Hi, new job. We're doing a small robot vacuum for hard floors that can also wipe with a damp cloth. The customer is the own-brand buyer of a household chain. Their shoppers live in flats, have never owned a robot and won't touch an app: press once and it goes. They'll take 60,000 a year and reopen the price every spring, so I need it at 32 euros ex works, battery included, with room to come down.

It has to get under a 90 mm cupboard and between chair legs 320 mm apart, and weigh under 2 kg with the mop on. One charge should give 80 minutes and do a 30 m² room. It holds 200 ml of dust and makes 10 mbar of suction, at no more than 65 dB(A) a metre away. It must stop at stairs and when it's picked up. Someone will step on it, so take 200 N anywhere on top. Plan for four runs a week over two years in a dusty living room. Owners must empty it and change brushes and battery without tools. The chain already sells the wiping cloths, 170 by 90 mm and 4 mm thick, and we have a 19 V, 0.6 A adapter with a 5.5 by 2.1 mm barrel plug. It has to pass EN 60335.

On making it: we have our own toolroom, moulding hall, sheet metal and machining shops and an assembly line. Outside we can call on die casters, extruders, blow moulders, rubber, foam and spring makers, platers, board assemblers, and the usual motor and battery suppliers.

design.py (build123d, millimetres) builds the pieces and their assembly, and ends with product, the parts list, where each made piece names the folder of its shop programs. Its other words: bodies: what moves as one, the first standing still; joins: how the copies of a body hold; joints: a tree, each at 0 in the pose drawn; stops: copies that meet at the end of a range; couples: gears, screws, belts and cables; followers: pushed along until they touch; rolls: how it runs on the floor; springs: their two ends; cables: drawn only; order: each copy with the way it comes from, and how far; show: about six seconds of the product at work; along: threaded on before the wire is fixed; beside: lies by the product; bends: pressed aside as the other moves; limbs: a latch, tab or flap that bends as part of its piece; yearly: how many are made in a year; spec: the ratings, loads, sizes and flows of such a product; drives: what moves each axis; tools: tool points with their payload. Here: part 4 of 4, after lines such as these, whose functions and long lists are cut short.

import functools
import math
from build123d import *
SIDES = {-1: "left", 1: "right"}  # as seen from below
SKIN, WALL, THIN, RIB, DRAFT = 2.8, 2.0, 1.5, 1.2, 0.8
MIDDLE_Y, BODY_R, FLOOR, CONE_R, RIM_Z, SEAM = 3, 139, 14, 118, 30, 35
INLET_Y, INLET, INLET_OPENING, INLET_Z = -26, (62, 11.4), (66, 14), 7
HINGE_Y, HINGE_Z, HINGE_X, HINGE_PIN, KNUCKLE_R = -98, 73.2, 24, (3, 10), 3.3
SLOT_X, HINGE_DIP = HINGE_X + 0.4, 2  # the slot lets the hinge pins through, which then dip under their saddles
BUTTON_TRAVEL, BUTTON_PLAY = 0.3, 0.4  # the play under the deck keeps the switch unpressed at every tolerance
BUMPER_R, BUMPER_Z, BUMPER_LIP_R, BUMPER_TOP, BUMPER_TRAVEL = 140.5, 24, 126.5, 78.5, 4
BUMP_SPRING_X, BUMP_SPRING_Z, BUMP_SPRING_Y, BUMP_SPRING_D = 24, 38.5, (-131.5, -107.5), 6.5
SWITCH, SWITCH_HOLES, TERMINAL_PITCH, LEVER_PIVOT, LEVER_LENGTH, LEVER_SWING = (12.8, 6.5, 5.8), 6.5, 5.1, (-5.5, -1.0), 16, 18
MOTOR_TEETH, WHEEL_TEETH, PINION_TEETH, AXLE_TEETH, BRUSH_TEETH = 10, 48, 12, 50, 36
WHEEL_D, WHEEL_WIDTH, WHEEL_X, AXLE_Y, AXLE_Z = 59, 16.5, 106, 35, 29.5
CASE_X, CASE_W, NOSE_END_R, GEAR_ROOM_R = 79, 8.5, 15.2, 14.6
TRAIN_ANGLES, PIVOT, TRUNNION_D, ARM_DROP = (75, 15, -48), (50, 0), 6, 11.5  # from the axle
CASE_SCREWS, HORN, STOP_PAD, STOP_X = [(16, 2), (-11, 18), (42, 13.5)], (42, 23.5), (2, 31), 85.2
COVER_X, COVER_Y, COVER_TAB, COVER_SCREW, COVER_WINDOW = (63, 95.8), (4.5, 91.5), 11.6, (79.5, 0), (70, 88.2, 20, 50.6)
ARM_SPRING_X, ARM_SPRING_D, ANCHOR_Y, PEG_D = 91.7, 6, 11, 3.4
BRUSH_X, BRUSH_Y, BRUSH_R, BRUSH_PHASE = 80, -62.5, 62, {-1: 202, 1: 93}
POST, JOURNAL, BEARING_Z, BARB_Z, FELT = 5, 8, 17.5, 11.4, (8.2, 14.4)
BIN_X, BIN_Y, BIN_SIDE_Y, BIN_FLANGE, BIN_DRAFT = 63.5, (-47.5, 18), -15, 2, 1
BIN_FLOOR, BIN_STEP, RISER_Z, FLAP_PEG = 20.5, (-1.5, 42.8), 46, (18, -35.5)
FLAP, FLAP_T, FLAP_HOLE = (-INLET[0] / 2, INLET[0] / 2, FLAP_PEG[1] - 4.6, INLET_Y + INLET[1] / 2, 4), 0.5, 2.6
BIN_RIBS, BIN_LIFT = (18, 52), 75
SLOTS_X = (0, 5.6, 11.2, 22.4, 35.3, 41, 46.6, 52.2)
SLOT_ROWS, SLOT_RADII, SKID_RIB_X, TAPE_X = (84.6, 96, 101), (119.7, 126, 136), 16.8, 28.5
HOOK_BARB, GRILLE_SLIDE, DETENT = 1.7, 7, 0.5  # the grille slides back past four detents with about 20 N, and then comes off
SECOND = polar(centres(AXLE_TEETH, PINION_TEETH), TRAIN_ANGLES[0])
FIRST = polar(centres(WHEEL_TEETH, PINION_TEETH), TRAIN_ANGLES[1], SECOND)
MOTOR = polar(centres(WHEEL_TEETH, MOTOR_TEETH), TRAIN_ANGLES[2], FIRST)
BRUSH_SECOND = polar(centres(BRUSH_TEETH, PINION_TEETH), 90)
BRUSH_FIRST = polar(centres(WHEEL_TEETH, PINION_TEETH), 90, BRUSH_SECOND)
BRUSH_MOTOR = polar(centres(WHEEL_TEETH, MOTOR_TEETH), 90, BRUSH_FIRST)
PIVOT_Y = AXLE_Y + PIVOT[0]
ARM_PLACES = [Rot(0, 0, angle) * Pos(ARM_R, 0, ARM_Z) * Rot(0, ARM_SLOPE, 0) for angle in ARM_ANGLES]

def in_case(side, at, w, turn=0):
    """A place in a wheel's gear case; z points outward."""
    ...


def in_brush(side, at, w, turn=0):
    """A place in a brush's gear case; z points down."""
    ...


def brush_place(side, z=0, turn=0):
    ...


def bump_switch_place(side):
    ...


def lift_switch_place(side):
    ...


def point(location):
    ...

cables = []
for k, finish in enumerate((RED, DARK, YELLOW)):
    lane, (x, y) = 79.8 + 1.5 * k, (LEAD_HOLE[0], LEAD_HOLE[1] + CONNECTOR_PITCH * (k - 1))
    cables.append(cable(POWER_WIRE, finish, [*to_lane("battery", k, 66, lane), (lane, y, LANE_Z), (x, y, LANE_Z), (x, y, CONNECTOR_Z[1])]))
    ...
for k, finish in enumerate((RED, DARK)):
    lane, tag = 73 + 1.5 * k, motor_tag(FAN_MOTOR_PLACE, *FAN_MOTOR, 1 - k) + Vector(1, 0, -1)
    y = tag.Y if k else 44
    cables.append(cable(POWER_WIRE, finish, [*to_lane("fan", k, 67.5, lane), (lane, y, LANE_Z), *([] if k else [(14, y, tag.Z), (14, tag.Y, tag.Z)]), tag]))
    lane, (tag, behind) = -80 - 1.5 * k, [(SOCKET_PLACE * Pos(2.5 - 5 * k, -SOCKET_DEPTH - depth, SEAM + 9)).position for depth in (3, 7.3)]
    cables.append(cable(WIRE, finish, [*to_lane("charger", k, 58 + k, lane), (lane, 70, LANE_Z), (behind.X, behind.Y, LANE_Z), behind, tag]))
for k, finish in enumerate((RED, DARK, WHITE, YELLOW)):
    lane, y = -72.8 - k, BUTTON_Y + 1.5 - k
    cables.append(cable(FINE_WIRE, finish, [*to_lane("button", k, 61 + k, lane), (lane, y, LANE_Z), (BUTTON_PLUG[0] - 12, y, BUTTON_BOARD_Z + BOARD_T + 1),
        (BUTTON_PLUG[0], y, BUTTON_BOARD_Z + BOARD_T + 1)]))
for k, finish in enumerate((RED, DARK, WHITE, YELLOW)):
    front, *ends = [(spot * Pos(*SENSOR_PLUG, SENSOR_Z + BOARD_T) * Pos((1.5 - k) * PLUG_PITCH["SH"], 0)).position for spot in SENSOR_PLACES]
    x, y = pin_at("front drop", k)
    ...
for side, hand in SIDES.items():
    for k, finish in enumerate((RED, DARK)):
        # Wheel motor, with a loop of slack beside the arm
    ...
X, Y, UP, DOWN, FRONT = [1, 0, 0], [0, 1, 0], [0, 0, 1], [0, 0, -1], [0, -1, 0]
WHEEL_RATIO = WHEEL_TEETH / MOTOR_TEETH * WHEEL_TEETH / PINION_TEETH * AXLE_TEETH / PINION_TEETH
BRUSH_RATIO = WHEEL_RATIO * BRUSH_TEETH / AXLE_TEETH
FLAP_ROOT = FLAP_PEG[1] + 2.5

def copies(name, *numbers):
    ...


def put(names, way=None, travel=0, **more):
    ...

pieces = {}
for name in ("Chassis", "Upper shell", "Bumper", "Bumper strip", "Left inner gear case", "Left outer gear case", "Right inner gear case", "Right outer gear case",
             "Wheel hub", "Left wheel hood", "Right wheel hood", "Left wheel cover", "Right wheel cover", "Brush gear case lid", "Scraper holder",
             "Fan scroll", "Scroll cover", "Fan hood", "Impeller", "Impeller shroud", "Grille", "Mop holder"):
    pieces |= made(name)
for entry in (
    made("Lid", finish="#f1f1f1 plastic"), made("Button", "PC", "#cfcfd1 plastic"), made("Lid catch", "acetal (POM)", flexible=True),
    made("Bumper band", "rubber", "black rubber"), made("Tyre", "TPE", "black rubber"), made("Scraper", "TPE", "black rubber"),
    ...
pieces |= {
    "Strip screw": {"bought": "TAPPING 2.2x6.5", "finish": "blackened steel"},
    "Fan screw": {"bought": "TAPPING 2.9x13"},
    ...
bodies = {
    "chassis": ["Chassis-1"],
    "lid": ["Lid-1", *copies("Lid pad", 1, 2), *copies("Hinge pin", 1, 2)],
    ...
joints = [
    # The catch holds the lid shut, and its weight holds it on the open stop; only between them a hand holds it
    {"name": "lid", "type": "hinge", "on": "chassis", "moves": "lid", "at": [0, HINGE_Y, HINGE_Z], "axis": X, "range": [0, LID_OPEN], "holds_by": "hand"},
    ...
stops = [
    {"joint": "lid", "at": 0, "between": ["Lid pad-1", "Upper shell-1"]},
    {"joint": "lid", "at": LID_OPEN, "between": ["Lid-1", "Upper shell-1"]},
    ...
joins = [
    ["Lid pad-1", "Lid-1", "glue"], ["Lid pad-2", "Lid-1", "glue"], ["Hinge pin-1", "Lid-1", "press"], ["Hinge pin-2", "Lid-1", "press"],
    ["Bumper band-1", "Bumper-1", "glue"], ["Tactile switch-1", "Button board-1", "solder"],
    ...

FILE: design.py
drives = [{"joint": "fan", "by": ["Fan motor-1", "Fan motor shaft-1"], "rated": 0.005, "peak": 0.025, "speed": 14000 * 6}]
couples, followers, springs, drive_groups = [], [], [], []

for n, (side, hand) in enumerate(SIDES.items(), 1):
    out, inward, pair = [side, 0, 0], [-side, 0, 0], (2 * n - 1, 2 * n)
    inner, outer, hood = (f"{hand.title()} {name}-1" for name in ("inner gear case", "outer gear case", "wheel hood"))
    case_screws, tufts = copies("Gear case screw", *range(3 * n - 2, 3 * n + 1)), copies("Bristle tuft", *range(3 * n - 2, 3 * n + 1))
    arm, wheel, brush = f"{hand} arm", f"{hand} wheel", f"{hand} brush"
    bodies[arm] = [inner, outer, f"Wheel motor-{n}", f"Inner bush-{n}", f"Outer bush-{n}", *case_screws, *copies("Motor screw", *pair), *copies("Gear pin", *pair)]
    bodies[wheel] = [f"{name}-{n}" for name in ("Wheel shaft", "Axle gear", "Wheel hub", "Tyre", "Clip", "Inner clip")]
    bodies[brush] = [f"Brush gear-{n}", f"Brush hub-{n}", f"Felt washer-{n}", *tufts]
    joints += [
        # The robot's weight keeps the arm on its upper stop; off the floor, the spring drops it
        {"name": arm, "type": "hinge", "on": "chassis", "moves": arm, "at": [side * CASE_X, PIVOT_Y, AXLE_Z], "axis": X, "range": [0, ARM_DROP], "lifted": True,
            "holds_by": "load"},
        {"name": wheel, "type": "hinge", "on": arm, "moves": wheel, "at": [side * WHEEL_X, AXLE_Y, AXLE_Z], "axis": X},
        {"name": brush, "type": "hinge", "on": "chassis", "moves": brush, "at": [side * BRUSH_X, BRUSH_Y, BEARING_Z], "axis": UP},
    ]
    stops += [{"joint": arm, "at": 0, "between": [outer, hood]}, {"joint": arm, "at": ARM_DROP, "between": [outer, f"{hand.title()} wheel cover-1"]}]
    # Three spur stages from each motor: 80 to 1 at a wheel, 57.6 to 1 at a brush
    for last, on, axis, spot, places, teeth, output, rotor, k in (
        (wheel, arm, X, in_case, (SECOND, FIRST, MOTOR), AXLE_TEETH, f"Axle gear-{n}", f"Wheel motor shaft-{n}", n),
        (brush, "chassis", UP, in_brush, (BRUSH_SECOND, BRUSH_FIRST, BRUSH_MOTOR), BRUSH_TEETH, f"Brush gear-{n}", f"Brush motor shaft-{n}", n + 2),
    ):
        names = [last, f"{last} second gear", f"{last} first gear", f"{last} rotor"]
        gears = [output, f"Compound gear-{2 * k}", f"Compound gear-{2 * k - 1}", f"Motor pinion-{k}"]
        for stage, ratio in enumerate((teeth / PINION_TEETH, WHEEL_TEETH / PINION_TEETH, WHEEL_TEETH / MOTOR_TEETH), 1):
            bodies[names[stage]] = [gears[stage]] + [rotor] * (stage == 3)
            joints.append({"name": names[stage], "type": "hinge", "on": on, "moves": names[stage], "at": point(spot(side, places[stage - 1], 0)), "axis": axis})
            couples.append({"follows": names[stage], "drive": names[stage - 1], "ratio": -ratio, "between": [gears[stage], gears[stage - 1]]})
        joins.append([gears[3], rotor, "press"])
    drives += [
        {"joint": wheel, "by": [f"Wheel motor-{n}", f"Wheel motor shaft-{n}"], "rated": 0.15, "peak": 0.28, "speed": 6000 * 6 / WHEEL_RATIO},
        {"joint": brush, "by": [f"Brush motor-{n}", f"Brush motor shaft-{n}"], "rated": 0.02, "peak": 0.06, "speed": 8600 * 6 / BRUSH_RATIO},
    ]
    # The switch levers follow the bumper's fingers and the wheel arms
    for kind, spot, axis, pusher in (("bump", bump_switch_place(side), [0, 0, -side], "Bumper-1"), ("lift", lift_switch_place(side), [0, side, 0], outer)):
        name, leaf = f"{hand} {kind} lever", f"{kind.title()} switch lever-{n}"
        bodies[name] = [leaf]
        joints.append({"name": name, "type": "hinge", "on": "chassis", "moves": name, "at": point(spot * Pos(*LEVER_PIVOT, SWITCH[2] / 2)), "axis": axis,
            "range": [0, LEVER_SWING - 1]})
        followers.append({"joint": name, "between": [leaf, pusher], "toward": -1})
    springs += [
        {"copy": f"Suspension spring-{n}", "from": [arm, [side * ARM_SPRING_X, AXLE_Y + HORN[0] + PEG_D / 2, AXLE_Z + HORN[1]]],
            "to": ["chassis", [side * ARM_SPRING_X, ANCHOR_Y - PEG_D / 2, AXLE_Z + HORN[1]]]},
        {"copy": f"Bumper spring-{n}", "from": ["chassis", [side * BUMP_SPRING_X, BUMP_SPRING_Y[1], BUMP_SPRING_Z]],
            "to": ["bumper", [side * BUMP_SPRING_X, BUMP_SPRING_Y[0], BUMP_SPRING_Z]]},
    ]
    joins += [[pin, inner, "press"] for pin in copies("Gear pin", *pair)] + [[f"Gear pin-{k + 4}", f"Brush gear case-{n}", "press"]
        for k in pair] + [[name, f"Brush hub-{n}", "press"] for name in tufts] + [
        [f"Inner bush-{n}", inner, "press"], [f"Outer bush-{n}", outer, "press"], [f"Axle gear-{n}", f"Wheel shaft-{n}", "press"], [f"Tyre-{n}",
            f"Wheel hub-{n}", "overmould"],
        [f"Clip-{n}", f"Wheel shaft-{n}", "snap"], [f"Inner clip-{n}", f"Wheel shaft-{n}", "snap"],
        [f"Brush hub-{n}", f"Brush gear-{n}", "snap"], [f"Bump switch-{n}", "Chassis-1", "press"],
        [f"Hook tape-{n}", "Mop holder-1", "glue"], [f"Loop tape-{n}", "Mop cloth-1", "sew"],
    ]
    tuft_ways = [[round(v, 4) for v in (brush_place(side) * spot).x_axis.direction] for spot in ARM_PLACES]
    drive_groups += [
        {"group": f"{hand} axle", "steps": [put(f"Wheel shaft-{n}"), put(f"Axle gear-{n}", inward, 16)]},
        {"group": f"{hand} outer case", "steps": [put(outer), put(f"Outer bush-{n}", inward, 16)]},
        {"group": f"{hand} wheel", "steps": [put(f"Wheel hub-{n}"), put(f"Tyre-{n}", out, 20)]},
        {"group": f"{hand} wheel drive", "steps": [
            put(inner), put(copies("Gear pin", *pair) + [f"Inner bush-{n}"], out, 20), put([f"Wheel motor-{n}", f"Wheel motor shaft-{n}"], inward,
                15), put(copies("Motor screw", *pair), out, 15),
            put(f"Motor pinion-{n}", out, 15), put(f"Compound gear-{pair[0]}", out, 18), put(f"Compound gear-{pair[1]}", out, 15), put(f"@{hand} axle", out,
                18), put(f"@{hand} outer case", out, 36),
            put(case_screws, out, 16), put(f"Inner clip-{n}", FRONT, 22), put(f"@{hand} wheel", out, 22), put(f"Clip-{n}", path=[[0, -5.5, 0], [side * 8, 0, 0]])]},
        {"group": f"{hand} brush motor", "steps": [put(f"Brush gear case lid-{n}"), put([f"Brush motor-{n}", f"Brush motor shaft-{n}"], UP, 12),
            put(copies("Brush motor screw", *pair), DOWN, 10), put(f"Motor pinion-{n + 2}", DOWN, 10)]},
        {"group": f"{hand} brush drive", "steps": [put(f"Brush gear case-{n}"), put(copies("Gear pin", *[k + 4 for k in pair]), UP, 18), put(f"Brush gear-{n}", UP, 32),
            put(f"Compound gear-{pair[1] + 4}", UP, 18), put(f"Compound gear-{pair[0] + 4}", UP, 15), put(f"@{hand} brush motor", UP, 12)]},
        {"group": f"{hand} brush", "steps": [put(f"Brush hub-{n}"), *[put(name, way, 10) for name, way in zip(tufts, tuft_ways)]]},
    ]

order = drive_groups + [
    {"group": "roller", "steps": [put("Caster roller-1"), put("Caster pin-1", X, 25)]},
    {"group": "caster", "steps": [put("Caster fork-1"), put("Caster stem-1", UP, 12), put("@roller", DOWN, 14)]},
    {"group": "impeller", "steps": [put("Impeller-1"), put("Impeller shroud-1", UP, 10)]},
    {"group": "scroll cover", "steps": [put("Scroll cover-1"), put(copies("Fan grommet", 1, 2, 3, 4), UP, 8), put(copies("Grommet sleeve", 1, 2, 3, 4), UP, 8)]},
    {"group": "fan", "steps": [
        put("Fan hood-1"), put(["Fan motor-1", "Fan motor shaft-1"], UP, 25), put(copies("Fan motor screw", 1, 2), DOWN, 20), put("@scroll cover", DOWN,
            15), put("@impeller", DOWN, 14),
        put("Fan scroll-1", DOWN, 14), put(copies("Scroll screw", 1, 2, 3), UP, 20), put("Fan gasket-1", UP, 32)]},
    {"group": "filter", "steps": [put("Filter frame-1"), put("Pleated filter-1", FRONT, 7), put("Filter-1", FRONT, 5), put("Filter seal-1", Y, 5)]},
    {"group": "bin cover", "steps": [put("Bin cover-1"), put("Cover seal-1", DOWN, 6)]},
    {"group": "bin", "steps": [put("Bin-1"), put("Bin flap-1", UP, 32), put("@filter", UP, 34), put("@bin cover", UP, 8)]},
    {"group": "lid", "steps": [put("Lid-1"), put(copies("Lid pad", 1, 2), DOWN, 22), *[put(f"Hinge pin-{n}", [side, 0, 0], 85) for n, side in enumerate(SIDES, 1)]]},
    {"group": "button board", "steps": [put("Button board-1"), put(["Tactile switch-1", "Tactile switch plunger-1"], UP, 8)]},
    {"group": "top", "steps": [
        put("Upper shell-1"), put("Button-1", DOWN, 62), put("@button board", DOWN, 55), put(copies("Button board screw", 1, 2), DOWN, 55), put("@bin", UP, 75),
        put("@lid", turn={"at": [0, HINGE_Y, HINGE_Z], "axis": X, "angle": 80}, path=[[0, 0, -HINGE_DIP], [0, 12.6, 0], [0, 0, 22]]),
        put(copies("Hinge keeper", 1, 2), DOWN, 55), put(copies("Keeper screw", 1, 2, 3, 4), DOWN, 60), put("Lid catch-1", DOWN, 55), put("Catch screw-1", DOWN, 55)]},
    {"group": "bumper", "steps": [put("Bumper-1"), put("Bumper band-1", FRONT, 125)]},
    {"group": "mop", "steps": [put("Mop cloth-1"), put("Mop pile-1", DOWN, 5), put(copies("Loop tape", 1, 2) + copies("Hook tape", 1, 2), UP, 5), put("Mop holder-1", UP, 8)]},
    put("Chassis-1"),
    put("@caster", DOWN, 32), put("Clip-3", path=[[-7, 0, 0], [0, 0, 30]]),
    put(copies("Drop sensor board", 1, 2, 3), UP, 45), put(copies("Sensor screw", 1, 2, 3), UP, 50),
    *[put([f"{kind} switch-{n}", f"{kind} switch lever-{n}"], UP, 42) for kind in ("Bump", "Lift") for n in (1, 2)],
    # The wheel drives go in from above, so a wheel is changed with the upper shell off
    put("@left wheel drive", UP, 68), put("@right wheel drive", UP, 68), put(copies("Suspension spring", 1, 2), UP, 18),
    put(["Left wheel hood-1", "Right wheel hood-1"], UP, 38), put(copies("Hood screw", *range(1, 7)), UP, 48),
    put("@left brush drive", UP, 62), put("@right brush drive", UP, 62), put(copies("Brush drive screw", 1, 2, 3, 4), UP, 42),
    put("@fan", UP, 55), put(copies("Fan screw", 1, 2, 3, 4), UP, 55),
    put("Charging socket-1", UP, 38), put("Battery connector-1", UP, 42), put("Main board-1", UP, 30), put(copies("Board screw", 1, 2, 3, 4), UP, 38),
    put("@top", UP, 68), put(copies("Shell screw", 1, 2, 3, 4), DOWN, 55),
    put(copies("Bumper spring", 1, 2), FRONT, 26), put("@bumper", FRONT, 130), put("Bumper strip-1", DOWN, 36), put(copies("Strip screw", 1, 2, 3, 4), DOWN, 32),
    put(["Left wheel cover-1", "Right wheel cover-1"], turn={"at": [0, COVER_Y[1], FLOOR + WALL], "axis": X, "angle": 5},
        path=[[0, -3, -0.3], [0, 0, -20]]), put(copies("Cover screw", 1, 2), DOWN, 24),
    put("Scraper-1", DOWN, 14), put("Scraper holder-1", DOWN, 14), put(copies("Scraper screw", *range(1, 6)), DOWN, 20),
    put("Battery pad-1", DOWN, 60), put("Battery-1", DOWN, 60), put("Grille-1", path=[[0, GRILLE_SLIDE, 0], [0, 0, -40]]),
    put(copies("Felt washer", 1, 2), DOWN, 20), put("@left brush", DOWN, 20), put("@right brush", DOWN, 20),
    put("@mop", UP, 80),
]

product = {
    "name": "Robot vacuum with mop",

    "yearly": 60000,
    "pieces": pieces,
    "bodies": bodies,
    "joins": joins,
    "joints": joints,
    "stops": stops,
    "couples": couples,
    "followers": followers,
    "springs": springs,
    "drives": drives,
    "tools": [{"on": "Bin-1", "at": [0, BIN_SIDE_Y, BIN_FLOOR + THIN], "payload_kg": 0.1}],  # 200 ml of dust
    "bends": [["Lid catch-1", "Lid-1"]],
    "limbs": [{"name": "flap", "of": "Bin flap-1", "box": [[-40, FLAP_ROOT, RISER_Z - 1], [40, 0, RISER_Z + 2]], "at": [0, FLAP_ROOT, RISER_Z + FLAP_T],
        "axis": X, "range": [0, 60]}],
    "rolls": {"along": FRONT, "wheels": [["left wheel", "Tyre-1"], ["right wheel", "Tyre-2"], ["caster roller", "Caster roller-1"]]},
    "beside": ["Mop holder-1", "Mop cloth-1", "Mop pile-1", *copies("Hook tape", 1, 2), *copies("Loop tape", 1, 2)],
    # Supply: the pack gives 14.4 V (16.8 V full), about 1 A and 4.5 A as the motors start, through a 5 A connector in its bay, a 10 A plug and a slow 3 A fuse;
    # its third lead is the thermistor's. Logic: 5 V 50 mA from a low-quiescent regulator. Asleep the board draws 0.15 mA, which a full pack gives for over a year.
    # Charging: 19 V 0.6 A from the socket through a fuse and a diode to a CN3704 buck charger, which needs no controller: it wakes a flat pack with a trickle,
    # holds 0.56 A and then 16.8 V within 1 %, ends at a tenth of the current, and waits while the thermistor reads under 0 or over 50 C.
    # Wheel motors: one DRV8870 bridge each, pulsed to 12 V and limited to 0.33 A, which is the peak torque.
    # Fan (0.7 A, 3.5 A stalled; 10 A plug, 22 AWG): a low-side FET with a flyback diode, a shunt that the controller reads, and a 1.1 A resettable fuse behind it.
    # Brush motors (0.05 A each, 0.15 A stalled, pulsed to 12 V): one low-side FET and shunt; the left socket has its poles crossed, so that they turn against each other.
    # Bump and lift switches: controller inputs, two leads each; the two lift switches lie in series, and open after 8.5 of the 10 mm of drop.
    # Drop sensors: four leads each, for the receiver's 5 V, ground, signal and the pulsed lamp; only a difference between lamp on and lamp off counts as floor.
    # Button board: four leads, for the blue lamp, ground, the switch and the red lamp. The button, a lift, any stalled motor or the charger's plug stops all motors.
    "cables": cables,
    "order": order,
    "show": [
        {"move": {"button": BUTTON_TRAVEL}, "seconds": 0.2},
        {"move": {"button": 0}, "seconds": 0.2},
        {"move": {"roll": 350, "left brush": 1440, "right brush": -1440, "fan": 7200}, "seconds": 2, "steady": True},
        {"move": {"bumper": BUMPER_TRAVEL}, "seconds": 0.2},
        {"move": {"bumper": 0, "roll": 150, "left brush": 2160, "right brush": -2160, "fan": 10800, "caster swivel": 180}, "seconds": 1.2},
        {"move": {"lid": 90}, "seconds": 0.9},
        {"move": {"bin": BIN_LIFT}, "seconds": 0.7},
        {"move": {"bin": 0}, "seconds": 0.6},
        {"move": {"lid": 0}, "seconds": 0.7},
    ],
    "spec": {
        "grams": 1740,
        "size": [280, 280, 80],
        "volts": 14.4, "watts": 15, "run_hours": 1.33,
        # The bore is that of one of the grille's many slots; together they, the riser and the fan's eye each give over 200 mm2
        "flows": [{"of": "air", "bar": 0.01, "in": [0, INLET_Y, INLET_Z + 1], "out": [SLOTS_X[5], SLOT_ROWS[0] + 5, FLOOR + 1], "open": {"flap": 60}, "bore": 1.5}],
    },
}
